# Table tennis ball launcher for practising alone

**Who it is for**
- Home players without a partner, who want a steady stream of balls with chosen speed and spin.
- We sell it online. It travels by parcel, the buyer puts it together, and a jam or a wrong plug must not become a return.

**What it must do**
- Serve 40 mm balls, also those that measure up to 40.6 mm; 2.7 g each.
- Serve at any rate from 15 to 60 balls a minute.
- Throw at 5 to 8 m/s, with topspin or backspin as the player chooses.
- Standing 1.2 m behind the net, clear its 152.5 mm at 6 m/s and land on the player's half (1.37 m long).
- Hold at least 70 balls. Users overfill, so it must run under 3 N of balls.
- Serve in one direction at a time, set before play.
- Let the player change rate, speed and spin, and stop everything, from the other end of the 2.74 m table.

**Size and handling**
- At most 530 mm high, 310 mm across and 1.3 kg with its adapter.
- Goes together by hand, without tools. Taken apart, no section taller than 250 mm.
- Stays upright on a 10 degree slope when full.
- Surfaces that throw the ball can be wiped without tools.

**Safety and abuse**
- Runs from our certified adapter: 12 V DC, 24 W, 5.5 x 2.1 mm barrel plug. No mains voltage in the machine.
- A hand among the balls is pushed with 10 N at most.
- A jammed ball, a blocked drive or a supply of reversed polarity does no damage.
- The packed product survives drops from 0.8 m.

**Volume and place of use**
- 30,000 a year.
- Indoors, on the table, with ordinary dust.

---

**What the brief comes down to**

Three loads size the machine: 3 N of balls on the feed, a jammed ball, and a user who grips the full machine and turns it to aim. Turning 1.2 kg on rubber pads at 137 mm radius takes 1.2 x 9.81 x 0.8 x 0.137 = 1.3 N m. Parcel drops come on top.

**1. Balls above, wheels below**

A low bin behind the thrower would stand more steadily, but it must lift every ball some 200 mm. With the balls on top, gravity feeds them and the only conveyor is a slow rotor. The price is height: 476.5 mm, with a full hopper that wants to tip. So the foot is as wide as the rim, 279 mm. With 0.9 kg at 238 mm and 0.3 kg of heaped balls at about 460 mm, the centre of mass lies at 294 mm. The pads give 97 mm of half-width at their narrowest, so it tips at about 18 degrees.

**2. One flare, used twice**

Base and hopper need the same wide end and the same neck, so they are one ABS moulding, 169 mm high with a 1.8 mm wall. One tool makes 60,000 a year, and the pair nests in the carton to less than 200 mm. The 138 mm middle section carries the feed, the wheels and their motors.

Three lugs at each neck turn 17 degrees under springy hooks and past 0.5 mm detents. I estimate 3 N m to undo a joint, twice what aiming takes. The rotor drags the hopper toward its stops. Screws would need a tool from the buyer.

**3. Two wheels, so that spin is free of speed**

One wheel against a fixed pad rolls the ball out at half its rim speed, always with the same spin. For 8 m/s its rim must run at 16 m/s. Two driven wheels, above and below, throw at the mean of their rim speeds, and the difference is spin: a faster upper wheel gives topspin.

- The wheels are 36 mm across. At 1,100 to 4,900 rpm their rims run at 2.1 to 9.2 m/s.
- The gap is 38 mm, so each tyre gives 1 mm on a 40 mm ball. Sponge rubber 8 mm thick should pinch with about 5 N.
- A ball that stops between the tyres must still be drawn in. The worst place is 5 mm before the nip, where each tyre pushes back with 3.3 N at 7.7 degrees: 2 x 3.3 x sin 7.7 = 0.9 N. A 40.6 mm ball needs about 2 x 4.3 x sin 8.7 = 1.3 N. Motors with ordinary magnets peak at 11 mN m, which gives only 2 x 0.011 / 0.018 = 1.2 N. So the wheel motors have stronger magnets on the same winding, for 13 mN m at the same current, or 2 x 0.013 / 0.018 = 1.4 N. A tyre a tenth stiffer would stall them on a 40.6 mm ball, so its stiffness must be measured, and a softer, grippier sponge chosen if it is too high. The start from rest still has to be tested.
- The stronger magnets cost top rim speed: 9.2 m/s instead of 11.3. At 8 m/s the rims can then differ by 2 x (9.2 - 8) = 2.4 m/s instead of 6.6, which leaves the fastest balls a spin of about 10 turns a second.
- The tyres grip over 17 mm of travel with 3.3 N on average. At friction 0.8 that is 2 x 0.8 x 3.3 x 0.017 = 0.09 J, or about 8 m/s. Top speed therefore hangs on the tyre's grip.

The wheels sit straight on the motors' 2 mm shafts, without gears or belts.

**4. Ten degrees up, fixed**

The wheels pinch the ball 237.5 mm above the table. At 6 m/s and 10 degrees, without air drag, it passes the net at 0.25 m and lands 2.0 m out, on the player's half. Drag takes some 20 mm and 0.2 m off these, which is still enough. A tilting head would widen the choice but adds a joint between hopper and wheels. I leave it out: the user turns the whole machine, and moves it nearer the net for slow balls.

**5. One ball at a time from a loose heap**

A plain funnel bridges. A rotor with pockets stirs and counts together.

- Six 42.5 mm pockets lie on a 90 mm circle. Seven would need a rotor of about 150 mm, and the neck is 148.8 mm.
- At 2 to 12 rpm it serves 12 to 72 balls a minute if every pocket fills.
- A thin, springy polypropylene cover over the drop hole lies just above the ball in a pocket and sweeps off any that ride on it. Three dips in the rotor's fence and an off-centre coil spring keep the heap moving.
- The gearmotor hangs in a tower inside the rotor's dome, which saves height.

Torque: the thrust ring takes 0.3 x 3.7 N x 0.0147 m = 0.016 N m, and the balls dragged along the fence, if their whole weight pressed on it, 0.3 x 3 N x 0.066 m = 0.06 N m. The gearmotor gives 0.09 N m at 16 rpm. The ring carries the weight, not the gearbox.

**6. A jam must end softly**

From 18 rpm free and 16 rpm at 0.09 N m, the gearmotor would reach about 0.8 N m stalled, or 18 N on a ball. An acetal clutch between hub and rotor slips at an estimated 0.15 N m. At a pocket's inner wall, 24 mm from the axis, a hand then feels about 6 N. On top of the dome, 9.5 mm from the axis, the stirring spring's socket could push with 0.15 / 0.0095 = 16 N, which is more than the brief allows. A clutch that slips at 0.095 N m would cure that, but leaves too little over the 0.08 N m that a full hopper can take. So the socket stands beside the dome, between two pockets and 18 mm from the axis, where 0.15 / 0.018 = 8 N is left. The clutch's slip must be measured, as a hand feels 10 N there at 10 x 0.018 = 0.18 N m. The cover over the drop hole is cut back to 23.5 mm from the axis, 1.5 mm clear of the socket, and must be tested to see that it still sweeps off riding balls.

**7. The path and the gap in one carrier**

The chute is a 44 mm bore with a 45 mm bend, then a guide that falls 5 degrees to the tyres, so no ball can lie out of their reach. A closed bend can't be cored, so the carrier is split lengthwise. Both motors screw to the same half, and one moulding sets the wheel gap.

**8. Control from the far end**

A radio remote needs batteries and pairing, two causes of returns. A 3.6 m cable reaches past the table. The remote has three knobs, for rate, upper wheel and lower wheel; the first also switches all motors off. Its circuit holds the motors' speeds and cuts them when a wheel stalls. A socket board on the middle section's floor has a fuse and a polarity diode. With both wheels stalled and the feed slipping, I expect 0.8 + 0.8 + 0.08 = 1.7 A, inside the adapter's 2 A.

**Making it**

- *Structural plastics:* injection-moulded ABS. At 30,000 a year the tools are justified, and lugs, grooves and bosses come with the shape. The shells part front and rear, so their grooves have conical faces that release.
- *Other mouldings:* acetal for the clutch's springs, nylon for the pressed-on wheel hubs, polypropylene for the cover, TPE for the strain relief on the cable.
- *Drive hub:* brass, turned from hexagon bar.
- *Tyres:* moulded sponge rubber, glued on.
- *Stirring spring:* coiled from spring steel.
- *Two circuit boards:* FR4, placed and soldered.
- *Nameplate, remote panel and pads:* die-cut, self-adhesive.
- *Bought:* three motors, potentiometers, sockets, plugs, adapter, screws.

**Putting it together**

1. Screw both wheel motors to their carrier half. Press on the wheels against a pin under each shaft's rear end, so the bearings carry no press force. Then solder the capacitors and close the carrier.
2. Screw the socket board and the carrier to the floor. The wheels' leads pass under the carrier to keyed plugs.
3. Build the feeder on the deck: gearmotor, hub, clutch, rotor, spring, cover. Set it on the chute's oval mouth, screw it to the carrier, and lay its lead in the fork on the chute.
4. Close the shells round this stack with six screws. Add hatch and nameplate.
5. Build the remote: board, cable, lid, then knobs.
6. The buyer twists on base and hopper and plugs in two cables, whose barrel and mini-DIN plugs can't be swapped.

For service, the hatch opens on the motor plugs. The tyres are wiped through the 51 mm outlet; changing them means parting the shells and the carrier.

**Check against the brief**

| Target | Verdict |
|---|---|
| 530 mm high, 310 mm across | Met: 476.5 and 279 mm |
| 1.3 kg with adapter | Met: 1.13 kg |
| Sections up to 250 mm | Met: 224.5 mm, over the stirring spring |
| Assembly by hand | Met: two twist joints, two plugs |
| Balls up to 40.6 mm | Fit pockets and chute; start from rest between the tyres not shown: 1.3 N needed, 1.4 N there, on an estimated pinch; to be tested |
| One direction, set before play | Met: the whole machine is turned |
| 70 balls | Met: about 75, heaped above the rim |
| Run under 3 N of balls | Met on torque at friction 0.3: 0.08 of 0.09 N m |
| 15 to 60 a minute | 15 met; 60 needs five pockets in six filled at 12 rpm, still to be counted. If fewer fill, the rotor's top speed must rise |
| 5 to 8 m/s, both spins | Spins met; top speed to be tested, as 8 m/s takes all of an assumed friction of 0.8. With less, the tyres need a grippier rubber |
| Net and landing at 6 m/s | Met by calculation |
| 10 degree slope | Met: about 18 |
| 10 N on a hand | Met by calculation: about 6 N at the pockets, 8 N at the spring's socket; the clutch's slip to be measured |
| Control and stop from the far end | Met: 3.6 m cable |
| Wiping without tools | Met, through the outlet |
| 12 V, 24 W, no mains inside | Met |
| Jam, stall, reversed supply | Provided for; to be tested |
| 0.8 m drops | Open: the packing isn't in the model yet; then to be tested |
| Ordinary dust | Open: it lowers the tyres' grip; measure top speed with dusty tyres, to set how often they need wiping |

Weak spots, which I accept but for the second:

- Below about 5.1 m/s, without air drag, the ball misses the net's height from 1.2 m, so the machine must move closer. The fastest balls need topspin to stay on the table.
- Balls with a grippy surface can jam under the cover; the clutch then slips until someone stirs them. This one stays open: the cover needs more height or a thinner, softer roof if such balls jam in its test.
- The rotor, its cover and the stirring spring stand out of the middle section, so the packing must guard them.
- After a stop by heat in the remote's circuit, the user has to wait for it to cool.
- The knobs have no pointer, so a setting can't be read back.

Please don't release the design for production before the clutch and the cut-back cover have passed their tests, the wheels have drawn in a 40.6 mm ball from rest, and 60 balls a minute, 8 m/s and the packed product's drops have been shown.

design.py (build123d, millimetres) builds the pieces and their assembly, and ends with product, the parts list, where each made piece names the folder of its shop programs. Its other words: bodies: what moves as one, the first standing still; joins: how the copies of a body hold; joints: a tree, each at 0 in the pose drawn; holds_by: the pair that keeps a setting, or hand, or load; loose: taken away before the rest moves; cables: drawn only; order: each copy with the way it comes from, and how far; show: about six seconds of the product at work; slack: loose by nature, but captive; beside: lies by the product; carries: the load of its use; yearly: how many are made in a year; spec: the ratings, loads, sizes and flows of such a product; drives: what moves each axis. Part 1 of 2:

FILE: design.py
"""Table tennis ball launcher: a rotor feeds balls from the hopper down a chute to two driven wheels."""

from functools import cache
from math import atan2, cos, dist, hypot, radians, sin, sqrt, tan, tau

from build123d import *


WALL, ROOT_R, LEAD_IN = 2, 0.5, 0.3
DRAFT = 1
CORE_DRAFT = 0.6  # ribs, bosses and core pins
BALL_D = 40

# Thread-forming screws: size, length, pilot hole, clearance hole, boss, counterbore
BIG, BIG_L, BIG_PILOT, BIG_CLEAR, BIG_BOSS, BIG_SINK = 2.9, 9.5, 2.3, 3.2, 6.2, 6
SMALL, SMALL_L, SMALL_PILOT, SMALL_CLEAR, SMALL_BOSS, SMALL_SINK = 2.2, 8, 1.75, 2.5, 5.2, 4.7
BIG_DEPTH, SMALL_DEPTH, BOSS_CORE = 8.4, 7.2, 2.7

# Flare: hopper and base are the same moulding
FLARE_H, FLARE_WALL = 169, 1.8
RIM_R, RIM_H, RIM_FLAT, SEAM_R = 139.5, 2, 3.8, 78.5
FLARE_CURVE = [(RIM_R, RIM_H), (125, 20), (104.5, 60), (88, 110), (SEAM_R, FLARE_H)]
NECK_R, RIM_EDGE = SEAM_R - FLARE_WALL, 0.5
PAD_L, PAD_W, PAD_T, PAD_R, PAD_COUNT = 16, 3, 0.5, 137.3, 4

# Middle section; its heights count from the waist
HALF_H, WAIST_R = 69, 75.5
WAIST_Z = PAD_T + FLARE_H + HALF_H
TOP_Z = 2 * WAIST_Z - PAD_T
OUTLET_D, OUTLET_Z = 51, 4
PLINTH_W, PLINTH_H, PLINTH_Y, PLINTH_Z, PLINTH_CORNER = 72, 36, -74.8, -43, 2.5
LABEL_BORDER, LABEL_T = 1.5, 0.3
SEAM_EDGE, SEAM_ARC, OUTLET_EDGE, PLINTH_BLEND = 0.4, 0.4, 0.6, 0.8
TONGUE_W, TONGUE_L, TONGUE_END = 0.95, 2, 52

# Twist joints between the sections
SPIGOT_R, SPIGOT_H = NECK_R - 0.3, 10
BORE_R = SPIGOT_R - WALL
LUG_ANGLES, LUG_ARC, LUG_H = (28, 148, 268), 12, 3
TWIST, HOOK_TIP, HOOK_PLAY, DETENT, DETENT_FLANK = 17, 2.6, 0.25, 0.5, 25

# Deck and floor lie in grooves of the shells
DISC_R, DISC_Z, GROOVE_PLAY, LEDGE_T = 75.8, 65, 0.25, 1.3
RING_SLOPE = tan(radians(8))  # ring faces are cones, so that a half shell draws
DISC_BEVEL = (DISC_R - BORE_R) * RING_SLOPE
RIB_T, RIB_H, DECK_RIBS = 1.3, 3.5, 7
FLOOR_RIB_L, FLOOR_RIBS_X, FLOOR_RIBS_Y = 130, (-14, 14), (-24, 20)
VENTS_AT, VENTS, VENT_PITCH, VENT_L, VENT_W = (-34, -40), 5, 7, 22, 3
SCREW_Z = 57.5
DECK_SCREWS_Y, FLOOR_SCREWS_Y, EAR_L = (-40, 40), (-40, 65), 10
SEAM_SCREW_X, SEAM_SCREWS_Z = -72, (SCREW_Z, -HALF_H - 5)

# Hatch and socket collars on the right side
HATCH_W, HATCH_H, HATCH_GAP, LEDGE_X, LEDGE_H, LEDGE_L = 49, 77, 0.25, 72.8, 3, 8
TAB_W, TAB_L, TAB_Z = 8, 2.5, 22
LATCH_W, LATCH_T, LATCH_ROOT_X, NOTCH_Y, CATCH, CATCH_X = 9, 1.4, 58, 29, 0.8, 66.5
LATCH_PROUD, LIP_W, LIP_H = 4.5, 4, 1.2
POWER_Y, REMOTE_Y, SOCKET_Z = 22, 44, -54
COLLAR_D, COLLAR_BORE, COLLAR_END_R = 15, 12.2, 82  # for a wall round the plugs

# Feeder
POCKETS, POCKET_D, POCKET_R, POCKET_ANGLE, POCKET_MOUTH = 6, 42.5, 45, 30, 5
CHUTE_D, DROP_L, DROP_W, DROP_RING_H = 44, 60, 46, 4
ROTOR_D, ROTOR_H, ROTOR_WALL, ROTOR_LIFT, ROTOR_FLOAT = 137, 18.5, 1.8, 1.5, 0.4
FENCE_H, DIPS, DIP_DEPTH = 39, 3, 10
DOME_R, DOME_H, CAP_R, CAP_H, WELL_D = 15.5, 28.6, 5.6, 34, 7.6
DRIVE_AF, DRIVE_L, DRIVE_GRIP, DRIVE_NOSE_D, DRIVE_NOSE_L, DRIVE_CHAMFER = 10, 10, 7, 5, 3.7, 1
SET_SCREW_D, SET_SCREW_Z, WASHER_T = 3, 4, 0.5
THRUST_R, TOWER_D, TOWER_H = 14.7, 25, 16
GEARBOX_D, GEARBOX_L, FEED_MOTOR_D, FEED_MOTOR_L = 16, 11, 15.5, 18.6
FEED_PILOT_D, FEED_PITCH, FEED_SHAFT_D, FEED_SHAFT_L, FEED_FLAT = 6, 11, 3, 11.5, 1
FINGER_D, FINGER_WIRE, FINGER_L, FINGER_R, FINGER_Z, FINGER_GRIP = 5, 1, 44, 18, 33, 8
POST_X, POST_Y, POST_H = 10, 71.8, 22.5
COVER_R, COVER_T, COVER_SEAT, COVER_CLEAR, COVER_TILT = 28.5, 1.2, 1.8, 41.3, 4
ROTOR_Z = DISC_Z + WALL + ROTOR_LIFT
DRIVE_Z = TOWER_H + FEED_SHAFT_L - DRIVE_GRIP - WALL - ROTOR_LIFT
ROOF = Plane(origin=(0, 0, COVER_CLEAR - POST_H)).rotated((COVER_TILT, 0, 0))

# Slip clutch between drive hub and rotor
CLUTCH_R, CLUTCH_CORE_R, CLUTCH_H, CLUTCH_TOP, CLUTCH_RIBS, CLUTCH_BITE = 13.3, 7.5, 9.5, 1.2, 6, 1
ARMS, ARM_R, ARM_T, ARM_H = 3, 11.8, 1.7, 7.5
ARM_START, ARM_ROOT, ARM_NOSE, ARM_END, NOSE_TO_RIB = -9, 14, 92, 103, 6.5  # angles
CLUTCH_Z = DRIVE_Z + DRIVE_L + CLUTCH_TOP - CLUTCH_H

# Launcher: the nip is where the wheels pinch the ball
NIP_Y, NIP_Z, LAUNCH_ANGLE = -34, -1, 10
WHEEL_D, WHEEL_W, WHEEL_GAP = 36, 12, 38
HUB_D, HUB_WALL, HUB_FLANGE_D, HUB_BOSS_D, HUB_GRIP, HUB_PRESS = 20, 1.5, 24, 5.5, 7, 0.05
BEND_R, GUIDE_FALL = 45, 5
GUARD_R, GUARD_X, SEAT_R = 20.5, 9.5, 14
MOTOR_D, MOTOR_L, MOTOR_PILOT_D, MOTOR_PITCH, MOTOR_SHAFT_D, MOTOR_SHAFT_L = 24.4, 30.8, 6.4, 17, 2, 17
MOTOR_TAG_R, FEED_TAG_R, TAG_L, FACE_TAP_L = 8, 5, 3, 2.5
CARRIER_SCREWS = [(4, 33), (61, -3), (32, -34), (-6, -44)]
CARRIER_PINS, PIN_D = [(12.5, 37.5), (46, -22)], 3
STAY_Y, STAY_Z = -14, DISC_Z - RIB_H - BIG_BOSS / 2
FOOT_X, FOOT_Y, FOOT_H, FOOT_W = 4.5, (-14, 32), 10, 6.4
LEAD_WAY_Y, LEAD_WAY_W, LEAD_WAY_H, FORK_W = 9, 16, 6, 7.6
WEB_EDGE, WEB_TOP, WEB_STEP, WEB_KNEE = POCKET_R + CHUTE_D / 2 + 5, 59, (17, 42), -7
WHEEL_OFFSET = (WHEEL_D + WHEEL_GAP) / 2
LAUNCH = Vector(0, -cos(radians(LAUNCH_ANGLE)), sin(radians(LAUNCH_ANGLE)))
ACROSS = Vector(0, sin(radians(LAUNCH_ANGLE)), cos(radians(LAUNCH_ANGLE)))
NIP = Vector(0, NIP_Y, NIP_Z)
WHEEL_AXES = [NIP + ACROSS * WHEEL_OFFSET, NIP - ACROSS * WHEEL_OFFSET]
GUIDE = Vector(0, -cos(radians(GUIDE_FALL)), -sin(radians(GUIDE_FALL)))
GUIDE_UP = Vector(0, GUIDE.Z, -GUIDE.Y)
GUIDE_L = (NIP_Y - POCKET_R + BEND_R + BEND_R * GUIDE_UP.Y) / GUIDE.Y
GUIDE_START = NIP - GUIDE * GUIDE_L
BEND_CENTRE = GUIDE_START + GUIDE_UP * BEND_R
FORK_AT = (BEND_CENTRE.Y + 2, BEND_CENTRE.Z - BEND_R)

# Socket board
BOARD_T, SOCKET_AXIS_H = 1.6, 6.5
SOCKET_BOARD = [(22, 2), (68, 2), (68, 29), (53, 29), (53, 52), (22, 52)]
SOCKET_BOARD_SCREWS, SOCKET_BOARD_RESTS = [(62, 8), (33, 46)], [(31, 4.5), (50, 32)]
POWER_X, REMOTE_X = 69, 54.5
POWER_PIN_X = POWER_X - 13.7
DIN_LUG_X, DIN_LUG_D = -4.7, 2.3
HEADER_X, HEADERS_Y, PH_PITCH, PH_PLUG_H = 26, (9, 17, 25), 2, 8
SOCKET_BOARD_Z = SOCKET_Z - SOCKET_AXIS_H - BOARD_T

# Remote; x runs along it, away from the cable
REMOTE_AT, REMOTE_TURN = (-177, -144), -62.5
CASE_L, CASE_W, CASE_WAIST, CASE_H, CASE_WALL, CASE_CORNER, CASE_EDGE = 113, 54, 43, 19.5, 1.8, 3.5, 1.6
PANEL_BORDER = 2.3
KNOBS_X, KNOB_D, KNOB_H, KNOB_FLUTES, KNOB_Z = (-37, 11, 35.5), 18.5, 9.7, 20, 20
LAMP_AT, LAMP_D = (-47.5, -12.5), 3
CABLE_D = 4.2
CABLE_Z, RELIEF_NECK, RELIEF_SLOT, RELIEF_D, RELIEF_L = 8, 6.6, 6.1, 9, 10
LID_SCREW_X, LID_SCREW_Y, LID_CUP_H, LID_SINK = 40, 16.5, 3.8, 2.2
CONTROL_L, CONTROL_W, CONTROL_Z = 101, 31, 4.6
CONTROL_SCREWS, CONTROL_RESTS = [(-26, -10), (23, 11)], [(-44.5, 7), (4, -11), (45, 0)]
CABLE_HEADER_AT = (-22, 6)
POT_SHAFT_D, POT_TEETH, POT_H, SWITCH_POT_H, KNOB_BORE_H, KNOB_SWING = 6, 18, 7, 10.5, 6.2, 150
ADAPTER_AT, ADAPTER_TURN, ADAPTER_SIZE = (80, 152), -29, (64, 42, 28)

# How the two outside cables lie
CABLE_RUN = [(-218, -34), (-219, 0), (-210, 56), (-182, 121), (-132, 198), (-61, 262), (0, 282), (65, 290)]
COIL_AT, COIL_R, COIL_TURNS = (135, 235), 60, 7
CABLE_RISE = [(183, 175, 42), (158, 122, 75), (132, 85, 135)]
ADAPTER_RISE = [(138, 108, 16), (120, 76, 45), (100, 48, 100)]
CORD_D, CORD_COIL_AT, CORD_COIL_R, CORD_TURNS = 3, (4, 228), 48, 4  # the adapter's cord, measured from the adapter
CORD_OUT, CORD_BACK = [(74, 32), (74, 110)], [(84, 110), (84, 40)]

ON_BASE = (Align.CENTER, Align.CENTER, Align.MIN)
X, Y, Z = Vector(1, 0, 0), Vector(0, 1, 0), Vector(0, 0, 1)


def facing(point, way):
    """A place whose z axis points that way."""
    return Plane(origin=point, z_dir=way).location


def boss(d, height, draft=CORE_DRAFT, mode=Mode.ADD):
    """A round boss or hole that narrows from its base; a negative draft widens it."""
    return Cone(d / 2, d / 2 - height * tan(radians(draft)), height, align=ON_BASE, mode=mode)


def bore(d, depth):
    """A drafted hole with a lead-in at its mouth."""
    boss(d, depth, mode=Mode.SUBTRACT)
    Cone(d / 2 + LEAD_IN, d / 2 - LEAD_IN, 2 * LEAD_IN, align=ON_BASE, mode=Mode.SUBTRACT)


def roots(piece, z, within=200):
    """The inside corners where ribs and walls rise from the level z, up to some distance from the axis."""
    level = piece.edges().filter_by(Plane.XY).filter_by_position(Axis.Z, z - 0.01, z + 0.01)
    return level.filter_by(lambda edge: hypot((edge @ 0.5).X, (edge @ 0.5).Y) < within and edge.is_interior)


def turned(points):
    """A solid of revolution about z through (radius, height) points."""
    with BuildPart() as solid:
        with BuildSketch(Plane.XZ):
            Polygon(*points, align=None)
        revolve(axis=Axis.Z)
    return solid.part


def sector(r0, r1, z0, z1, start, end):
    """A piece of a ring between two angles."""
    with BuildPart() as ring:
        with BuildSketch(Plane.XZ.rotated((0, 0, start))):
            Polygon((r0, z0), (r1, z0), (r1, z1), (r0, z1), align=None)
        revolve(axis=Axis.Z, revolution_arc=end - start)
    return ring.part


def flatted(d, flat):
    """The section of a D-shaft; flat is measured from the axis."""
    with BuildSketch() as section:
        Circle(d / 2)
        with Locations((flat, 0)):
            Rectangle(d, d, align=(Align.MIN, Align.CENTER), mode=Mode.SUBTRACT)
    return section.sketch


def hexagon(across):
    """A hexagon of this width across its flats, one of which faces y."""
    with BuildSketch() as section:
        RegularPolygon(across / 2, 6, major_radius=False)
    return section.sketch


# ---------------------------------------------------------------- Hopper and base


def flare_lines():
    """The outer and the inner line of the flare's wall, in (radius, height)."""
    outer = Edge.make_spline([Vector(*p) for p in FLARE_CURVE])
    spots = [outer.position_at(k / 8 or 0.03) + outer.tangent_at(k / 8 or 0.03).rotate(Axis.Z, 90) * FLARE_WALL for k in range(8)]
    return outer, Edge.make_spline([*spots, Vector(NECK_R, FLARE_H)])


def make_flare():
    outer, inner = flare_lines()
    with BuildPart() as flare:
        with BuildSketch(Plane.XZ) as wall:
            with BuildLine():
                add([outer, inner])
                Polyline(inner @ 0, (RIM_R - RIM_FLAT, 0), (RIM_R + 0.04, 0), outer @ 0)
                Line(outer @ 1, inner @ 1)
            make_face()
            fillet(wall.vertices().group_by(Axis.Y)[0].sort_by(Axis.X)[-1], RIM_EDGE)
            fillet(wall.vertices().group_by(Axis.Y)[-1].sort_by(Axis.X)[-1], SEAM_EDGE)
        revolve(axis=Axis.Z)
        for angle in LUG_ANGLES:
            add(sector(BORE_R, NECK_R + 0.8, FLARE_H - LUG_H, FLARE_H, angle - LUG_ARC / 2, angle + LUG_ARC / 2))
    return flare.part


def make_foot_pad():
    with BuildPart() as pad:
        with BuildSketch():
            SlotOverall(PAD_L, PAD_W, rotation=90)
        extrude(amount=PAD_T)
    return pad.part


# ---------------------------------------------------------------- Shells of the middle section


@cache
def waist(inset=0.0):
    """The solid middle section, so far inside its skin."""
    with BuildPart() as solid:
        with BuildSketch(Plane.XZ):
            with BuildLine():
                arc = ThreePointArc((SEAM_R - inset, -HALF_H), (WAIST_R - inset, 0), (SEAM_R - inset, HALF_H))
                Polyline(arc @ 1, (0, HALF_H), (0, -HALF_H), arc @ 0)
            make_face()
        revolve(axis=Axis.Z)
    return solid.part


def on_skin(edge):
    """Whether this edge lies in the outer face of the middle section."""
    return waist().faces().sort_by(SortBy.AREA)[-1].distance_to(edge @ 0.5) < 0.01


def waist_strip(outer, inner, z0, z1):
    """A strip of the wall's section between two depths under the skin and two heights."""
    with BuildSketch() as strip:
        with BuildLine():
            a, b = (ThreePointArc((SEAM_R - k, -HALF_H), (WAIST_R - k, 0), (SEAM_R - k, HALF_H)) for k in (outer, inner))
            Line(a @ 0, b @ 0)
            Line(a @ 1, b @ 1)
        make_face()
        with Locations((0, z0)):
            Rectangle(2 * SEAM_R, z1 - z0, align=Align.MIN, mode=Mode.INTERSECT)
    return strip.sketch


def half_shell(side):
    """Wall, spigots, grooves and twist slots that both shells have; side is -1 in front, 1 at the rear."""
    top, root = HALF_H + SPIGOT_H, NECK_R + 0.2
    rise = (root - BORE_R) * RING_SLOPE
    with BuildPart() as shell:
        with BuildSketch(Plane.XZ):
            add(waist_strip(0, WALL, -HALF_H, HALF_H))
            # Deck and floor both lie on their groove's lower face, with the play above them
            for up, ledge in ((1, DISC_Z), (-1, DISC_Z - GROOVE_PLAY)):
                groove = ledge + WALL + GROOVE_PLAY
                spigot = [(BORE_R, groove), (root, groove - rise), (root, HALF_H), (SPIGOT_R, HALF_H), (SPIGOT_R, top - 0.8), (SPIGOT_R - 0.8, top), (BORE_R, top)]
                ring = [(BORE_R, ledge - LEDGE_T), (root, ledge - LEDGE_T - rise), (root, ledge + rise), (BORE_R, ledge)]
                shoulder = [(root, HALF_H), (root + 2, HALF_H - 2 * RING_SLOPE), (root + 2, HALF_H)]
                for corners, mode in ((spigot, Mode.ADD), (ring, Mode.ADD), (shoulder, Mode.SUBTRACT)):
                    Polygon(*[(r, up * z) for r, z in corners[::up]], align=None, mode=mode)
        revolve(axis=Axis.Z if side > 0 else Axis((0, 0, 0), -Z), revolution_arc=180)
        for end in (Rot(0, 0, 0), Rot(0, 180, 0)):
            add([end * twist_slot(180 - angle) for angle in LUG_ANGLES if (angle < 180) == (side > 0)], mode=Mode.SUBTRACT)
    return shell.part


def round_spigot(angle):
    """A plane inside the spigot that faces outward at this angle; its x runs round the spigot and its y up."""
    return Plane.YZ.rotated((0, 0, angle)).offset(BORE_R - 5)


def twist_slot(angle):
    """The way of one lug: down through the spigot, then round under a springy hook and past its detent"""
    # The three detents of a joint hold about 3 N m, over twice what turns the machine on its feet
    r0, r1, half, top, lug = BORE_R - 1, SPIGOT_R + 1, LUG_ARC / 2, HALF_H + SPIGOT_H, HALF_H + LUG_H
    root, tip, hook, run = angle - half - 0.1, angle + TWIST - half - 1, lug + HOOK_PLAY, 1 / tan(radians(DETENT_FLANK))
    length, lead_in = (BORE_R * sin(radians(tip - start)) for start in (root, angle + half))
    with BuildPart() as slot:
        add(sector(r0, r1, HALF_H, hook, root, tip + 1))
        with BuildSketch(round_spigot(angle + half)):
            Polygon((-HOOK_PLAY * run, hook), (DETENT * run, lug - DETENT), (DETENT * run + 0.5, lug - DETENT), (lead_in - 0.3, hook), align=None)
        extrude(amount=9, mode=Mode.SUBTRACT)
        add(sector(r0, r1, HALF_H, top + 1, tip, tip + LUG_ARC + 2))
        # The hook is as high as the spigot at its root; its back slopes to the mouth, and leads a lug that lands on it there
        with BuildSketch(round_spigot(tip)):
            Polygon((0, hook + HOOK_TIP), (0, top + 1), (-length, top + 1), (-length, top), align=None)
        extrude(amount=9)
    return slot.part


def seat_x(y):
    """Where an ear of the deck or floor meets its seat in the shell."""
    return round(sqrt((BORE_R - 0.4) ** 2 - (abs(y) + BIG_BOSS / 2) ** 2), 1)


def side_screws(side):
    return [(y, z) for ys, z in ((DECK_SCREWS_Y, SCREW_Z), (FLOOR_SCREWS_Y, -SCREW_Z)) for y in ys if y * side > 0]


def side_seats(side):
    """Pads inside the wall that the side screws bear on"""
    d, lean = BIG_SINK + 3, tan(radians(CORE_DRAFT))
    with BuildPart() as seats:
        for y, z in side_screws(side):
            with BuildSketch(Plane(origin=(seat_x(y), y, z), x_dir=(-lean, side, 0), z_dir=(1, side * lean, 0))):
                Circle(d / 2)
                Polygon((0, -d / 2), (d, -d / 2 - d * lean), (d, d / 2 + d * lean), (0, d / 2), align=None)
            extrude(amount=25)
        add(waist(WALL / 2), mode=Mode.INTERSECT)
    return seats.part


def side_openings(side):
    """The counterbores and the shell's half of the hatch opening, all drawn along x"""
    with BuildPart() as openings:
        with Locations((BORE_R - 15, 0, 0)):
            Box(40, HATCH_W, HATCH_H, align=(Align.MIN, Align.CENTER, Align.CENTER))
        if side > 0:
            with Locations((BORE_R - 15, 0, 0)):
                Box(40, NOTCH_Y, LATCH_W + 1, align=(Align.MIN, Align.MIN, Align.CENTER))
        add(waist(WALL), mode=Mode.SUBTRACT)
        for y, z in side_screws(side):
            with Locations(facing((seat_x(y) - 0.1, y, z), X)):
                Cylinder(BIG_CLEAR / 2, WALL + 0.1, align=ON_BASE)
            with Locations(facing((seat_x(y) + WALL, y, z), X)):
                boss(BIG_SINK, BORE_R + 25 - seat_x(y) - WALL, -CORE_DRAFT)
    return openings.part


def hatch_ledges(side):
    """Lips behind the top and the bottom edge of the hatch"""
    with BuildPart() as ledges:
        for end in (-1, 1):
            for z, height, length in ((HATCH_H / 2, LEDGE_H, LEDGE_L), (HATCH_H / 2 + LEDGE_H / 2, LEDGE_H - 0.8, HATCH_W / 2 - 4)):
                with BuildSketch(Plane.XZ):
                    with Locations((LEDGE_X, end * z)):
                        Rectangle(3, height, align=(Align.MIN, Align.CENTER))
                extrude(amount=length, dir=Y * side, taper=-CORE_DRAFT)
        add(waist(WALL - 0.5), mode=Mode.INTERSECT)
    return ledges.part


def latch_keeper():
    """The square ledge that the hatch's barb catches behind"""
    with BuildPart() as keeper:
        with BuildSketch(Plane.XZ.offset(-NOTCH_Y)):
            with Locations((CATCH_X, 0)):
                Rectangle(4, LATCH_W, align=(Align.MIN, Align.CENTER))
        extrude(amount=5, dir=Y, taper=-CORE_DRAFT)
        add(waist(WALL / 2), mode=Mode.INTERSECT)
    return keeper.part


def seam_tongue(play=0.0):
    """The lap along both seams, broken by the hatch"""
    outer, inner, hatch = WALL - TONGUE_W - play, WALL + 2 * play, HATCH_H / 2 + 3 - play
    with BuildPart() as tongue:
        with BuildSketch(Plane.XZ):
            add(waist_strip(outer, inner, -TONGUE_END - play, TONGUE_END + play).mirror(Plane.YZ))
            add(waist_strip(outer, inner, hatch, SCREW_Z + 4 + play))
            add(waist_strip(outer, inner, -SCREW_Z - 4 - play, -hatch))
        extrude(amount=TONGUE_L + 2 * play, dir=Y)
    return tongue.part


def seam_line():
    """The fine rebate that marks both seams, on the edges of the front shell."""
    with BuildPart() as line:
        for angle in (180, -SEAM_ARC):
            with BuildSketch(Plane.XZ.rotated((0, 0, angle))):
                add(waist_strip(-1, SEAM_EDGE, -HALF_H, HALF_H))
            revolve(axis=Axis.Z, revolution_arc=SEAM_ARC)
    return line.part


def seam_bosses(side, d):
    """Bosses for the two screws that close the left seam, each tied to the wall."""
    with BuildPart() as bosses:
        for z in SEAM_SCREWS_Z:
            with BuildSketch(Plane.XZ):
                with Locations((SEAM_SCREW_X, z)):
                    Circle(d / 2)
                    Rectangle(6, d / 2, align=(Align.MAX, Align.CENTER))
            extrude(amount=40, dir=Y * side, taper=-CORE_DRAFT)
        Cylinder(SPIGOT_R - 0.4, 2 * (HALF_H + SPIGOT_H), mode=Mode.INTERSECT)
    return bosses.part


def plinth(inset=0.0):
    """The flat plinth that carries the nameplate; its ends stand proud of the waist, its middle lies in it."""
    with BuildPart() as solid:
        with BuildSketch(Plane.XZ.offset(-PLINTH_Y - inset)):
            with Locations((0, PLINTH_Z)):
                RectangleRounded(PLINTH_W - 2 * inset, PLINTH_H - 2 * inset, max(PLINTH_CORNER - inset, 1))
        extrude(amount=18, dir=Y, taper=-DRAFT)
        if not inset:
            fillet(solid.faces().sort_by(Axis.Y)[0].edges(), 0.6)
    return solid.part


def plinth_backing():
    """The wall behind the sunk middle of the plinth"""
    with BuildPart() as backing:
        with BuildSketch(Plane.XZ.offset(-PLINTH_Y - WALL)):
            with Locations((0, PLINTH_Z)):
                Rectangle(PLINTH_W - 3 * WALL, PLINTH_H + WALL / 2)
        extrude(amount=6, taper=-DRAFT)
        add(waist(WALL / 2), mode=Mode.INTERSECT)
    return backing.part


def nameplate_outline(play=0.0):
    with BuildSketch() as outline:
        RectangleRounded(PLINTH_W - 2 * (LABEL_BORDER + play), PLINTH_H - 2 * (LABEL_BORDER + play), 1.5)
    return outline.sketch


def make_front_shell():
    with BuildPart() as shell:
        add(half_shell(-1))
        add(plinth() - waist(WALL / 2).split(Plane.XZ.offset(-PLINTH_Y - WALL / 2), Keep.BOTTOM))
        fillet(shell.edges(Select.NEW).filter_by(lambda edge: edge.is_interior and on_skin(edge)), PLINTH_BLEND)
        add(plinth_backing())
        add(plinth(WALL), mode=Mode.SUBTRACT)
        with BuildSketch(Plane.XZ.offset(-PLINTH_Y - LABEL_T)):
            with Locations((0, PLINTH_Z)):
                add(nameplate_outline())
        extrude(amount=6, taper=-3 * DRAFT, mode=Mode.SUBTRACT)
        with Locations(facing((0, 0, OUTLET_Z), -Y)):
            Cylinder(OUTLET_D / 2, SEAM_R, align=ON_BASE, mode=Mode.SUBTRACT)
        fillet(shell.edges(Select.LAST).filter_by(on_skin), OUTLET_EDGE)
        add([side_seats(-1), hatch_ledges(-1), seam_bosses(-1, SMALL_BOSS), seam_tongue()])
        add([side_openings(-1), seam_line()], mode=Mode.SUBTRACT)
        with Locations(*[facing((SEAM_SCREW_X, 0, z), -Y) for z in SEAM_SCREWS_Z]):
            bore(SMALL_PILOT + 0.15, 18)
    return shell.part


def collars():
    """Two collars on an oblong pad, which take the side load off the sockets"""
    with BuildPart() as solid:
        with BuildSketch(Plane.YZ.offset(45)):
            with Locations(((POWER_Y + REMOTE_Y) / 2, SOCKET_Z)):
                SlotCenterToCenter(REMOTE_Y - POWER_Y, COLLAR_D + 2)
        extrude(amount=40)
        add(waist(-0.6), mode=Mode.INTERSECT)
        with Locations(*[facing((45, y, SOCKET_Z), X) for y in (POWER_Y, REMOTE_Y)]):
            boss(COLLAR_D + 0.6, 40)
        Cylinder(COLLAR_END_R, 2 * HALF_H, mode=Mode.INTERSECT)
        add(waist(WALL / 2), mode=Mode.SUBTRACT)
    return solid.part


def collar_bores():
    with BuildPart() as bores:
        with Locations(*[facing((x - 2, y, SOCKET_Z), X) for x, y in ((POWER_X, POWER_Y), (REMOTE_X, REMOTE_Y))]):
            boss(COLLAR_BORE - 0.2, 35, -CORE_DRAFT)
    return bores.part


def seam_counterbores():
    with BuildPart() as bores:
        with Locations(*[facing((SEAM_SCREW_X, WALL, z), Y) for z in SEAM_SCREWS_Z]):
            boss(SMALL_SINK - 0.2, 45, -CORE_DRAFT)
    return bores.part


def post_notch():
    """The gap in the rear spigot that clocks the deck by its posts"""
    with BuildPart() as notch:
        with Locations((0, 0, DISC_Z + WALL / 2)):
            Box(2 * POST_X + SMALL_BOSS + 1.2, SEAM_R, SPIGOT_H + 4, align=(Align.CENTER, Align.MIN, Align.MIN))
        Cylinder(SPIGOT_R + 0.2, 2 * (HALF_H + SPIGOT_H + 3), mode=Mode.INTERSECT)
    return notch.part


def make_rear_shell():
    with BuildPart() as shell:
        add(half_shell(1))
        add([side_seats(1), hatch_ledges(1), latch_keeper(), seam_bosses(1, SMALL_SINK + 2.5), collars()])
        for cut in (side_openings(1), collar_bores(), seam_tongue(0.1), post_notch(), seam_counterbores()):
            add(cut, mode=Mode.SUBTRACT)
        with Locations(*[facing((SEAM_SCREW_X, 0, z), Y) for z in SEAM_SCREWS_Z]):
            Cylinder(SMALL_CLEAR / 2, WALL, align=ON_BASE, mode=Mode.SUBTRACT)
    return shell.part


def make_nameplate():
    with BuildPart() as plate:
        extrude(nameplate_outline(0.2), amount=LABEL_T)
    return plate.part


def make_hatch():
    """It opens on the motors' plugs. Two tabs hook behind the front shell, and a U-spring latches behind the rear one"""
    edge, tip, root, catch = HATCH_W / 2 - HATCH_GAP, NOTCH_Y - HATCH_GAP, LATCH_ROOT_X, CATCH_X - HATCH_GAP
    end = sqrt(WAIST_R**2 - tip**2) + LATCH_PROUD
    with BuildPart() as hatch:
        with BuildSketch(Plane.XZ.rotated((0, 0, -25))):
            add(waist_strip(0, WALL, -HATCH_H / 2 + HATCH_GAP, HATCH_H / 2 - HATCH_GAP))
        revolve(axis=Axis.Z, revolution_arc=50)
        Box(2 * SEAM_R, 2 * edge, HATCH_H, mode=Mode.INTERSECT)
        hook = sqrt((WAIST_R - WALL + 0.1) ** 2 - (edge + 0.3) ** 2)
        with BuildSketch(*[Plane.XY.offset(z) for z in (-TAB_Z, TAB_Z)]):
            Polygon(
                (hook + 2.4, 3 - edge), (hook + 0.8, -edge), (hook, -edge),
                (hook - 1, -edge - TAB_L), (hook - 2.2, -edge - TAB_L), (hook - 0.4, 3 - edge), align=None,
            )
        extrude(amount=TAB_W / 2, both=True)
        # The spring's free leg stands out of the wall: 5 N of a fingertip press it back, and its lip pulls the hatch open
        with BuildSketch() as latch:
            Polygon(
                (hook + 1, edge), (hook + 1, edge - LATCH_T), (root, edge - LATCH_T + 0.2), (root, edge + 2.9), (catch, tip - 0.1), (end, tip - 0.2),
                (end, tip - LATCH_T), (catch, tip - LATCH_T - 0.1), (root + LATCH_T, edge + 1.7), (root + LATCH_T, edge + 0.2), align=None,
            )
            outside, inside = latch.vertices().group_by(Axis.X)[:2]
            fillet(outside, 1.6)
            fillet(inside, 0.6)
        extrude(amount=LATCH_W / 2, both=True)
        with BuildSketch():
            Polygon((catch, tip - 0.1), (end, tip - 0.5), (end, tip + LIP_H - 0.4), (end - 0.4, tip + LIP_H), (end - 1.4, tip + LIP_H), (end - 1.4, tip), align=None)
        extrude(amount=LIP_W / 2, both=True)
        # A barb on each side of the lip, so that neither hides the other in the mould
        with BuildSketch(Plane.XY.offset(-LATCH_W / 2), Plane.XY.offset(LIP_W / 2 + 0.3)):
            Polygon((catch - 4.5, tip - 1.2), (catch, tip - 1), (catch, NOTCH_Y + CATCH), (catch - 0.4, NOTCH_Y + CATCH), align=None)
        extrude(amount=(LATCH_W - LIP_W) / 2 - 0.3)
    return hatch.part


# ---------------------------------------------------------------- Deck, rotor and floor


def disc_with_ears(screws_y, up):
    """The plate of deck or floor, with ears for the side screws on top (up = 1) or underneath (-1)."""
    reach, back = DISC_Z + WALL - SCREW_Z, WALL / 2 - up * WALL / 2
    with BuildPart() as disc:
        add(turned([(0, 0), (BORE_R, 0), (DISC_R, DISC_BEVEL), (DISC_R, WALL - DISC_BEVEL), (BORE_R, WALL), (0, WALL)]))
        for y in screws_y:
            with BuildSketch(Plane.YZ.offset(seat_x(y))):
                with Locations((y, back + up * reach)):
                    Circle(BIG_BOSS / 2)
                    Polygon((-BIG_BOSS / 2, 0), (BIG_BOSS / 2, 0), (BIG_BOSS / 2 + 0.1, up * (1 - reach)), (-BIG_BOSS / 2 - 0.1, up * (1 - reach)), align=None)
            extrude(amount=-EAR_L)
            with Locations(facing((seat_x(y), y, back + up * reach), -X)):
                bore(BIG_PILOT, BIG_DEPTH)
            with BuildSketch(Plane.XY.offset(back)):
                with Locations((seat_x(y) - EAR_L / 2, y)):
                    RectangleRounded(EAR_L - 3.2, BIG_BOSS - 3, 0.8)
            extrude(amount=reach - 3, dir=Z * up, taper=DRAFT, mode=Mode.SUBTRACT)
    return disc.part


def drop_hole(z, grow=0.0):
    """The oval under the pockets' path, long enough for a ball that falls late; at the height z, and so much larger."""
    with BuildSketch(Plane.XY.offset(z)) as hole:
        with Locations((0, POCKET_R)):
            Ellipse(DROP_L / 2 + grow, DROP_W / 2 + grow)
    return hole.sketch


def make_deck():
    socket, ear_z = WALL + 0.2, STAY_Z - DISC_Z
    with BuildPart() as deck:
        add(disc_with_ears(DECK_SCREWS_Y, -1))
        with BuildSketch():
            with PolarLocations((TOWER_D / 2 + DISC_R - 6) / 2, DECK_RIBS, start_angle=150, angular_range=280):
                Rectangle(DISC_R - 7 - TOWER_D / 2, RIB_T)
        extrude(amount=-RIB_H, taper=CORE_DRAFT)
        fillet(roots(deck, 0, POCKET_R), ROOT_R)
        # Tower for the gearmotor, and the thrust ring that carries the rotor
        boss(TOWER_D, TOWER_H + WALL, DRAFT)
        boss(TOWER_D - 2 * WALL, TOWER_H, DRAFT, Mode.SUBTRACT)
        Cylinder(FEED_PILOT_D / 2 + 0.1, TOWER_H + WALL, align=ON_BASE, mode=Mode.SUBTRACT)
        with Locations((0, 0, TOWER_H)), GridLocations(FEED_PITCH, 0, 2, 1):
            Cylinder(1.15, WALL, align=ON_BASE, mode=Mode.SUBTRACT)
        add(turned([(THRUST_R - 0.9, WALL), (THRUST_R + 0.9, WALL), (THRUST_R + 0.8, WALL + ROTOR_LIFT), (THRUST_R - 0.8, WALL + ROTOR_LIFT)]))
        fillet(roots(deck, WALL) + roots(deck, TOWER_H), ROOT_R)
        # Drop hole with a ramp all round, and under it the socket that the chute's mouth clocks the deck by
        loft([drop_hole(0, socket + 1.6), drop_hole(-DROP_RING_H, socket + 1.5)])
        loft([drop_hole(0, socket), drop_hole(0.5 - DROP_RING_H, socket + 0.1), drop_hole(-DROP_RING_H, socket + 0.6)], ruled=True, mode=Mode.SUBTRACT)
        loft([drop_hole(0), drop_hole(WALL - 0.8), drop_hole(WALL, 0.8)], ruled=True, mode=Mode.SUBTRACT)
        # Ear that is screwed to the carrier's stay
        with BuildSketch():
            with Locations((WALL / 2, STAY_Y)):
                Rectangle(WALL, BIG_BOSS)
        extrude(amount=ear_z - BIG_BOSS / 2, taper=CORE_DRAFT)
        with Locations(facing((0, STAY_Y, ear_z), X)):
            Cylinder(BIG_CLEAR / 2, WALL, align=ON_BASE, mode=Mode.SUBTRACT)
        # Posts for the drop cover, cored from below
        with BuildSketch(Plane.XY.offset(WALL)):
            with Locations((0, POST_Y)):
                Rectangle(2 * POST_X, 1.6)
        extrude(amount=POST_H - 1, taper=CORE_DRAFT)
        for x in (-POST_X, POST_X):
            with Locations((x, POST_Y, WALL / 2)):
                boss(SMALL_BOSS + 0.4, POST_H + WALL / 2)
            with Locations(facing((x, POST_Y, WALL + POST_H), -Z)):
                bore(SMALL_PILOT, SMALL_DEPTH)
            with Locations((x, POST_Y, 0)):
                boss(BOSS_CORE, POST_H - SMALL_DEPTH, mode=Mode.SUBTRACT)
    return deck.part


def rotor_rooms(inset):
    """The plans of the hollows between the rotor's pockets: the middle one, and one of those along the skirt."""
    with BuildSketch() as rooms:
        Circle(ROTOR_D / 2 - ROTOR_WALL - inset)
        with PolarLocations(POCKET_R, POCKETS, start_angle=POCKET_ANGLE):
            Circle(POCKET_D / 2 + ROTOR_WALL + inset, mode=Mode.SUBTRACT)
        fillet(rooms.vertices().filter_by(lambda v: hypot(v.X, v.Y) > POCKET_R - POCKET_D / 2), 0.8 - inset)
    return rooms.faces().sort_by(SortBy.AREA)[-1], rooms.faces().sort_by(Axis.X)[-1]


def pocket_mouths(under=0.0):
    """The 45 degree funnels into the pockets, or the faces that lie so far under them."""
    wide = POCKET_D / 2 + POCKET_MOUTH + under * sqrt(2)
    with BuildPart() as mouths:
        with Locations((0, 0, ROTOR_H - 2 * POCKET_MOUTH)), PolarLocations(POCKET_R, POCKETS, start_angle=POCKET_ANGLE):
            Cone(wide - 2 * POCKET_MOUTH, wide, 2 * POCKET_MOUTH, align=ON_BASE)
    return mouths.part


def rotor_dish():
    """What lies open inside the fence, which keeps the lowest balls over the pockets."""
    with BuildPart() as dish:
        with Locations((0, 0, ROTOR_H)):
            Cylinder(ROTOR_D / 2, FENCE_H, align=ON_BASE)
        add(pocket_mouths())
        boss(ROTOR_D - 2 * ROTOR_WALL - 0.3, FENCE_H, -CORE_DRAFT, Mode.INTERSECT)
    return dish.part


def tooth(r, height):
    """A tooth of the clutch with 45 degree flanks and its land at the radius r; it points outward, or inward if its height is negative."""
    with BuildSketch() as section:
        Polygon((r, -0.2), (r, 0.2), (r - height, 0.2 + abs(height)), (r - height, -0.2 - abs(height)), align=None)
    return section.sketch


def dome_room():
    """The inside of the dome, with the ribs that the clutch drives; their lower ends slope, to find their way past its noses."""
    inside, socket, crest = DOME_R - ROTOR_WALL, CLUTCH_Z + CLUTCH_H + ROTOR_FLOAT, CLUTCH_R - CLUTCH_BITE
    with BuildPart() as rib:
        loft([Pos(crest + back, 0, z) * tooth(0, -2) for back, z in ((2, CLUTCH_Z - 3), (0, CLUTCH_Z - 1), (-0.2, DOME_H + 0.5))], ruled=True)
    with BuildPart() as room:
        add(turned([(0, 0), (inside + 0.3, 0), (inside, DOME_H - 1.1), (CAP_R - 0.1, CAP_H - 2), (CAP_R - 0.2, socket), (0, socket)]))
        with PolarLocations(0, CLUTCH_RIBS, start_angle=ARM_NOSE - NOSE_TO_RIB):
            add(rib.part, mode=Mode.SUBTRACT)
    return room.part


def rotor_hollow():
    """The underside, open round the thrust skirt."""
    under = ROTOR_H - ROTOR_WALL
    with BuildPart() as hollow:
        (middle, outer), (middle_top, outer_top) = rotor_rooms(0), rotor_rooms(under * tan(radians(CORE_DRAFT)))
        loft([middle, Pos(0, 0, under) * middle_top], ruled=True)
        for place in PolarLocations(0, POCKETS).locations:
            loft([place * outer, place * Pos(0, 0, under) * outer_top], ruled=True)
        add(pocket_mouths(ROTOR_WALL), mode=Mode.SUBTRACT)
        boss(2 * DOME_R - 0.3, under, -CORE_DRAFT, Mode.SUBTRACT)
    return hollow.part


def make_rotor():
    """It lies on the deck's thrust ring, and turns freely on the nose of the drive hub but for the clutch."""
    well = DRIVE_Z + DRIVE_L + DRIVE_NOSE_L - ROTOR_FLOAT
    with BuildPart() as rotor:
        boss(ROTOR_D, FENCE_H)
        add(rotor_dish(), mode=Mode.SUBTRACT)
        # Dips in the fence lift and drop the balls along the hopper's wall, so that no ring of them can stand on it
        with BuildSketch(*[Plane.YZ.rotated((0, 0, 360 * k / DIPS)).offset(POCKET_R) for k in range(DIPS)]):
            Polygon((0, FENCE_H - DIP_DEPTH), (ROTOR_D / 4, FENCE_H), (-ROTOR_D / 4, FENCE_H), align=None)
        extrude(amount=POCKET_D, mode=Mode.SUBTRACT)
        with PolarLocations(POCKET_R, POCKETS, start_angle=POCKET_ANGLE):
            boss(POCKET_D, ROTOR_H, -CORE_DRAFT, Mode.SUBTRACT)
        # Dome with the well for the centre screw and its washer, and beside it the socket of the stirring finger
        add(turned([(0, ROTOR_H), (DOME_R + 0.15, ROTOR_H), (DOME_R, DOME_H), (CAP_R, CAP_H), (0, CAP_H)]))
        with Locations((FINGER_R, 0, ROTOR_H)):
            boss(FINGER_D + 3, FINGER_Z + FINGER_GRIP - ROTOR_H)
        with Locations((FINGER_R, 0, FINGER_Z)):
            boss(FINGER_D + 0.1, FINGER_GRIP, -CORE_DRAFT, Mode.SUBTRACT)
        add([rotor_hollow(), dome_room()], mode=Mode.SUBTRACT)
        with Locations((FINGER_R, 0, ROTOR_H - 2 * ROTOR_WALL)):  # the socket is cored from below
            boss(FINGER_D + 3 - 2 * ROTOR_WALL, FINGER_Z + ROTOR_WALL - ROTOR_H, mode=Mode.SUBTRACT)
        Cylinder(DRIVE_NOSE_D / 2 + 0.12, well, align=ON_BASE, mode=Mode.SUBTRACT)
        with Locations((0, 0, well)):
            boss(WELL_D, CAP_H - well, -DRAFT, Mode.SUBTRACT)
    return rotor.part


def clutch_arm(inset):
    """The plan of a spoke, and of the curved spring on it that ends in a nose."""
    slit, middle = ARM_R - ARM_T - CLUTCH_CORE_R, (ARM_START + ARM_END) / 2
    with BuildSketch() as arm:
        Circle(ARM_R - inset)
        with Locations(Vector(2 * inset, 0).rotate(Axis.Z, middle)):
            Polygon((0, 0), *[Vector(2 * ARM_R, 0).rotate(Axis.Z, angle) for angle in (ARM_START, middle, ARM_END)], align=None, mode=Mode.INTERSECT)
        SlotArc(Edge.make_circle(CLUTCH_CORE_R + slit / 2, start_angle=ARM_ROOT, end_angle=ARM_END + ARM_ROOT), slit + 2 * inset, mode=Mode.SUBTRACT)
        add(tooth(CLUTCH_R - 1.5 * inset, CLUTCH_R - ARM_R + 0.3), rotation=ARM_NOSE)
        Circle(CLUTCH_CORE_R - 1, mode=Mode.SUBTRACT)
    return arm.sketch


def make_clutch():
    """Three trailing spring arms drive the rotor's ribs, and click past them at 0.15 N m; each click lets the rotor spring back off the ball that jams."""
    with BuildPart() as arm:
        loft([clutch_arm(0), Pos(0, 0, ARM_H) * clutch_arm(ARM_H * tan(radians(CORE_DRAFT)))], ruled=True)
    with BuildPart() as clutch:
        boss(2 * CLUTCH_CORE_R + 0.1, CLUTCH_H)
        with PolarLocations(0, ARMS):
            add(arm.part)
        extrude(hexagon(DRIVE_AF + 0.35), amount=CLUTCH_H - CLUTCH_TOP, taper=CORE_DRAFT, mode=Mode.SUBTRACT)
        Cone(DRIVE_AF / 2 + 0.7, DRIVE_AF / 2, 0.7, align=ON_BASE, mode=Mode.SUBTRACT)
        Cylinder(DRIVE_NOSE_D / 2 + 0.2, CLUTCH_H, align=ON_BASE, mode=Mode.SUBTRACT)
    return clutch.part


def make_drive_hub():
    """Reamed for the gearmotor's shaft below, tapped M3 above and across for the set screw."""
    top, land, nose, bore_r = DRIVE_L + DRIVE_NOSE_L, DRIVE_AF / 2 - 0.2, DRIVE_NOSE_D / 2, FEED_SHAFT_D / 2
    with BuildPart() as hub:
        extrude(hexagon(DRIVE_AF), amount=top)
        add(turned([
            (bore_r, LEAD_IN), (bore_r + LEAD_IN, 0), (land, 0), (land + DRIVE_CHAMFER, DRIVE_CHAMFER), (land + DRIVE_CHAMFER, DRIVE_L - DRIVE_CHAMFER),
            (land, DRIVE_L), (nose, DRIVE_L), (nose, top - LEAD_IN), (nose - LEAD_IN, top), (bore_r, top),
        ]), mode=Mode.INTERSECT)
        with Locations(facing((0, 0, SET_SCREW_Z), Y)):
            Cylinder(SET_SCREW_D / 2, DRIVE_AF / 2, align=ON_BASE, mode=Mode.SUBTRACT)
    return hub.part


def make_finger():
    with BuildPart() as finger:
        with BuildSketch():
            Circle(FINGER_D / 2)
            Circle(FINGER_D / 2 - FINGER_WIRE, mode=Mode.SUBTRACT)
        extrude(amount=FINGER_L)
    return finger.part

def make_drop_cover():
    """A springy roof over the drop hole, on two legs; it rises toward them to clear the rotor's fence."""
    leg_y, leg_d, high = POST_Y - POCKET_R, SMALL_SINK + 2.5, ROOF.origin.Z + 5
    with BuildPart() as cover:
        with BuildSketch(Plane.XY.offset(high)):
            with Locations((0, leg_y)):
                Rectangle(2 * POST_X, 1.5)
        extrude(amount=1 - high, taper=CORE_DRAFT)
        with Locations((-POST_X, leg_y), (POST_X, leg_y)):
            boss(leg_d, high, -CORE_DRAFT)
        split(bisect_by=ROOF, keep=Keep.BOTTOM)
        with BuildSketch(ROOF) as roof:
            Circle(COVER_R)
            with Locations((0, -POCKET_R)):  # the socket of the stirring finger passes here
                Circle(FINGER_R + FINGER_D / 2 + 3, mode=Mode.SUBTRACT)
            fillet(roof.vertices().sort_by(Axis.Y)[:2], 3)
            with Locations((0, leg_y / ROOF.z_dir.Z)):
                SlotCenterToCenter(2 * POST_X, leg_d + 0.8)
                Rectangle(2 * POST_X + leg_d + 0.8, COVER_R / 2, align=(Align.CENTER, Align.MAX))
        extrude(amount=COVER_T, dir=Z)
        with Locations((-POST_X, leg_y), (POST_X, leg_y)):
            Cylinder(SMALL_CLEAR / 2, COVER_SEAT, align=ON_BASE, mode=Mode.SUBTRACT)
            with Locations((0, 0, COVER_SEAT)):
                boss(SMALL_SINK - 0.1, high, -CORE_DRAFT, Mode.SUBTRACT)
    return cover.part


def make_floor():
    board, middle = SOCKET_BOARD_Z + DISC_Z + WALL, sum(FOOT_Y) / 2
    nest = (2 * FOOT_X + FOOT_W + 0.4, FOOT_Y[1] - FOOT_Y[0] + FOOT_W + 0.4)
    with BuildPart() as floor:
        add(disc_with_ears(FLOOR_SCREWS_Y, 1))
        for angle, places in ((0, [(0, y) for y in FLOOR_RIBS_Y]), (90, [(x, 0) for x in FLOOR_RIBS_X])):
            with BuildSketch():
                with Locations(*places):
                    SlotOverall(FLOOR_RIB_L, RIB_T, rotation=angle)
            extrude(amount=-RIB_H, taper=CORE_DRAFT)
        # A nest for the carrier's feet, open where the leads cross
        with BuildSketch(Plane.XY.offset(WALL)):
            with Locations((0, middle)):
                RectangleRounded(nest[0] + 2.8, nest[1] + 2.8, 1.5)
                Rectangle(*nest, mode=Mode.SUBTRACT)
                Rectangle(30, LEAD_WAY_W + 14, mode=Mode.SUBTRACT)
        extrude(amount=2)
        with BuildSketch():
            with Locations(*[(x, y) for x in (-FOOT_X, FOOT_X) for y in FOOT_Y]):
                Circle(BIG_CLEAR / 2)
            with Locations(VENTS_AT), GridLocations(VENT_PITCH, 0, VENTS, 1):  # vents under the motors
                SlotOverall(VENT_L, VENT_W, rotation=90)
        extrude(amount=WALL, mode=Mode.SUBTRACT)
        for x, y in SOCKET_BOARD_SCREWS:
            with Locations((x, y, WALL)):
                boss(SMALL_BOSS, board - WALL)
            with Locations(facing((x, y, 0), -Z)):
                boss(SMALL_BOSS, SMALL_DEPTH + 1.3 - board)
            with Locations(facing((x, y, board), -Z)):
                bore(SMALL_PILOT, SMALL_DEPTH)
        with Locations(*[(x, y, WALL) for x, y in SOCKET_BOARD_RESTS]):
            boss(2.4, board - WALL, DRAFT)
        fillet(roots(floor, 0), ROOT_R)
    return floor.part


# ---------------------------------------------------------------- Chute, wheel carrier and wheels


def ball_way(grow=0.0):
    """Funnel, bend and guide as one solid, so much larger than their bore; it falls all the way to the tyres."""
    with BuildSketch(Plane(origin=BEND_CENTRE + Y * BEND_R)) as throat:
        Circle(CHUTE_D / 2 + grow)
    with BuildPart() as way:
        loft([throat.sketch, drop_hole(DISC_Z - DROP_RING_H, grow), drop_hole(DISC_Z, grow)], ruled=True)
        revolve(throat.sketch, Axis(BEND_CENTRE, -X), 90 - GUIDE_FALL)
        with Locations(Plane(origin=GUIDE_START, x_dir=X, z_dir=GUIDE)):
            Cylinder(CHUTE_D / 2 + grow, GUIDE_L + 10, align=ON_BASE)
    return way.part


def wheel_places(side, x=0.0):
    """On the two wheel axes, facing outward, with x along the line of flight."""
    return [Plane(origin=axis + X * (side * x), x_dir=LAUNCH, z_dir=X * side).location for axis in WHEEL_AXES]


def ahead_of_nip(side):
    """All that lies ahead of the carrier's drafted front face."""
    with BuildPart() as block:
        with Locations(Plane(origin=NIP + LAUNCH, x_dir=ACROSS, z_dir=LAUNCH + X * (side * tan(radians(3))))):
            Box(200, 100, 60, align=ON_BASE)
    return block.part


def wheel_room():
    """Half the hollow of a wheel guard."""
    with BuildPart() as room:
        boss(2 * GUARD_R, GUARD_X, DRAFT)
        fillet(room.edges().group_by(Axis.Z)[-1], 2 * ROOT_R)
    return room.part


def carrier_half(side):
    """A web on the centre plane with half the chute, two wheel guards and two feet; side is -1 or 1 along x."""
    front, rear = FOOT_Y[0] - FOOT_W / 2, FOOT_Y[1] + FOOT_W / 2
    upper, lower = [(axis.Y, axis.Z) for axis in WHEEL_AXES]
    with BuildPart() as half:
        add(ball_way(WALL))
        split(bisect_by=Plane.YZ, keep=Keep.TOP if side > 0 else Keep.BOTTOM)
        with BuildSketch(Plane.YZ):
            Polygon(
                upper, lower, (-30, -51), (front, -58), (front, -DISC_Z), (rear, -DISC_Z), (rear, -56),
                (WEB_EDGE, WEB_KNEE), (WEB_EDGE, WEB_TOP), (WEB_STEP[0], WEB_TOP), WEB_STEP, (FOOT_Y[0], WEB_STEP[1]), align=None,
            )
            with Locations((LEAD_WAY_Y, -DISC_Z)):
                RectangleRounded(LEAD_WAY_W, 2 * LEAD_WAY_H, 3, mode=Mode.SUBTRACT)
        extrude(amount=side * WALL)
        with Locations(*wheel_places(side)):
            boss(2 * (GUARD_R + WALL), GUARD_X + WALL, DRAFT)
            add(wheel_room(), mode=Mode.SUBTRACT)
        add(ahead_of_nip(side), mode=Mode.SUBTRACT)
        add(ball_way(), mode=Mode.SUBTRACT)
        for y in FOOT_Y:
            with BuildSketch(Plane.XY.offset(-DISC_Z)):
                with Locations((side * FOOT_X, y)):
                    Circle(FOOT_W / 2 - 0.1)
                    Polygon((0, FOOT_W / 2 - 0.1), (0, 0.1 - FOOT_W / 2), (side * (WALL - FOOT_X), -FOOT_W / 2), (side * (WALL - FOOT_X), FOOT_W / 2), align=None)
            extrude(amount=FOOT_H)
            with Locations((side * FOOT_X, y, -DISC_Z)):
                bore(BIG_PILOT, BIG_DEPTH)
        # A fork on the chute holds the leads that pass on this side
        with BuildSketch(Plane.YZ.offset(side * (CHUTE_D / 2 + 0.5))):
            with Locations(FORK_AT), GridLocations(FORK_W, 0, 2, 1):
                RectangleRounded(1.5, 5, 0.5)
        extrude(amount=side * 8, taper=CORE_DRAFT)
    return half.part


def make_motor_half():
    with BuildPart() as half:
        add(carrier_half(-1))
        # A stay on the upper guard carries the front of the deck, by a rib and a screw
        with BuildSketch(Plane.YZ):
            with Locations((STAY_Y, DISC_Z - RIB_H)):
                Rectangle(BIG_BOSS + 1, DISC_Z - RIB_H - WEB_STEP[1], align=(Align.CENTER, Align.MAX))
            with Locations((WHEEL_AXES[0].Y, WHEEL_AXES[0].Z)):
                Circle(GUARD_R + WALL / 2, mode=Mode.SUBTRACT)
        extrude(amount=-WALL)
        with Locations(*wheel_places(-1, GUARD_X)):
            Cylinder(SEAT_R, WALL, align=ON_BASE)
            Cylinder(MOTOR_PILOT_D / 2 + 0.1, WALL, align=ON_BASE, mode=Mode.SUBTRACT)
            with GridLocations(MOTOR_PITCH, 0, 2, 1):
                Cylinder(1.65, WALL, align=ON_BASE, mode=Mode.SUBTRACT)
        with Locations(*[facing((0, y, z), -X) for y, z in (*CARRIER_SCREWS, (STAY_Y, STAY_Z))]):
            boss(BIG_BOSS, BIG_DEPTH + 1.4)
            bore(BIG_PILOT, BIG_DEPTH)
        with Locations(*[(0, y, z) for y, z in CARRIER_PINS]), Locations(Plane.YZ):
            add(turned([(0, 0), (PIN_D / 2 - 0.1, 0), (PIN_D / 2 - 0.13, 2.2), (PIN_D / 2 - 0.6, 2.8), (0, 2.8)]))
    return half.part


def make_cover_half():
    first, second = CARRIER_PINS
    with BuildPart() as half:
        add(carrier_half(1))
        with BuildSketch(Plane.YZ):
            with Locations(*CARRIER_SCREWS):
                Circle(BIG_CLEAR / 2)
            with Locations(first):
                Circle(PIN_D / 2)
            with Locations(second):
                SlotOverall(PIN_D + 0.8, PIN_D, rotation=Vector(1, 0).get_signed_angle(Vector(second) - Vector(first), Z))
        extrude(amount=WALL, mode=Mode.SUBTRACT)
    return half.part


def make_wheel_hub():
    """A drum with a flange for the tyre; its bore ends where the motor's shaft does."""
    side, shaft_end = WHEEL_W / 2, MOTOR_SHAFT_L - GUARD_X - WALL
    mouth = shaft_end - HUB_GRIP - 0.5
    with BuildPart() as hub:
        with Locations((0, 0, side)):
            Cylinder(HUB_FLANGE_D / 2, HUB_WALL, align=ON_BASE)
        with Locations(facing((0, 0, side), -Z)):
            boss(HUB_D, WHEEL_W)
            boss(HUB_D - 2 * HUB_WALL - 0.2, WHEEL_W, -CORE_DRAFT, Mode.SUBTRACT)
            boss(HUB_BOSS_D, side - mouth)
        fillet(roots(hub, side, HUB_D / 2 - 1), ROOT_R)
        chamfer(hub.faces().sort_by(Axis.Z)[0].outer_wire().edges(), LEAD_IN)
        with Locations(facing((0, 0, mouth), -Z)):
            CounterSinkHole((MOTOR_SHAFT_D - HUB_PRESS) / 2, MOTOR_SHAFT_D / 2 + 0.5, shaft_end - mouth, 90)
    return hub.part


def make_tyre():
    """Sponge rubber all through: it pinches a ball with 5 N, which the motors can draw in from rest."""
    with BuildPart() as tyre:
        Cylinder(WHEEL_D / 2, WHEEL_W)
        fillet(tyre.edges().filter_by(GeomType.CIRCLE), 1)
        with Locations(facing((0, 0, WHEEL_W / 2), -Z)):
            boss(HUB_D + 0.1, WHEEL_W, mode=Mode.SUBTRACT)
    return tyre.part


# ---------------------------------------------------------------- Remote


def case_outline(inset=0.0):
    """The remote's plan, with its hollow long sides."""
    x, y, narrow = CASE_L / 2 - inset, CASE_W / 2 - inset, CASE_WAIST / 2 - inset
    with BuildSketch() as outline:
        with BuildLine():
            for way in (-1, 1):
                ThreePointArc((-x, way * y), (0, way * narrow), (x, way * y))
                Line((way * x, -y), (way * x, y))
        make_face()
        fillet(outline.vertices(), max(CASE_CORNER - inset, 1.2))
    return outline.sketch


def cable_slot(play=0.0):
    """The slot in the end wall, open below, that squeezes the strain relief's neck"""
    half = RELIEF_SLOT / 2 - play
    with BuildSketch(Plane.YZ.offset(-CASE_L / 2 - 1)) as slot:
        Polygon((-half - 0.5, 0), (half + 0.5, 0), (half, CABLE_Z), (-half, CABLE_Z), align=None)
        with Locations((0, CABLE_Z)):
            Circle(RELIEF_SLOT / 2, mode=Mode.SUBTRACT if play else Mode.ADD)
    return slot.sketch


def lid_screws():
    return [(x, y) for x in (-LID_SCREW_X, LID_SCREW_X) for y in (-LID_SCREW_Y, LID_SCREW_Y)]


def case_bosses():
    """The ends of the bosses that lid and board are screwed to"""
    return [(x, y, LID_CUP_H) for x, y in lid_screws()] + [(x, y, CONTROL_Z + BOARD_T) for x, y in CONTROL_SCREWS]


def panel_holes(grow):
    with BuildSketch() as holes:
        with Locations(*[(x, 0) for x in KNOBS_X]):
            Circle(POT_SHAFT_D / 2 + 2 * grow)
        with Locations(LAMP_AT):
            Circle(LAMP_D / 2 + 0.1)
    return holes.sketch


def make_remote_case():
    ceiling = CASE_H - CASE_WALL
    with BuildPart() as case:
        extrude(case_outline(), amount=CASE_H, taper=DRAFT)
        fillet(case.faces().sort_by(Axis.Z)[-1].edges(), CASE_EDGE)
        extrude(case_outline(CASE_WALL), amount=ceiling, taper=DRAFT, mode=Mode.SUBTRACT)
        extrude(Plane.XY.offset(CASE_H) * case_outline(PANEL_BORDER), amount=-LABEL_T, mode=Mode.SUBTRACT)
        extrude(Plane.XY.offset(ceiling) * panel_holes(0.2), amount=CASE_WALL, mode=Mode.SUBTRACT)
        extrude(cable_slot(), amount=CASE_WALL + 2, dir=X, mode=Mode.SUBTRACT)
        for x, y, z in case_bosses():
            with Locations((x, y, z)):
                boss(SMALL_BOSS - 0.6, ceiling - z, -CORE_DRAFT)
                bore(SMALL_PILOT + 0.05, SMALL_DEPTH)
            with Locations(facing((x, y, CASE_H), -Z)):  # cored from under the panel
                boss(BOSS_CORE, CASE_H - z - SMALL_DEPTH - 1.2, mode=Mode.SUBTRACT)
    return case.part
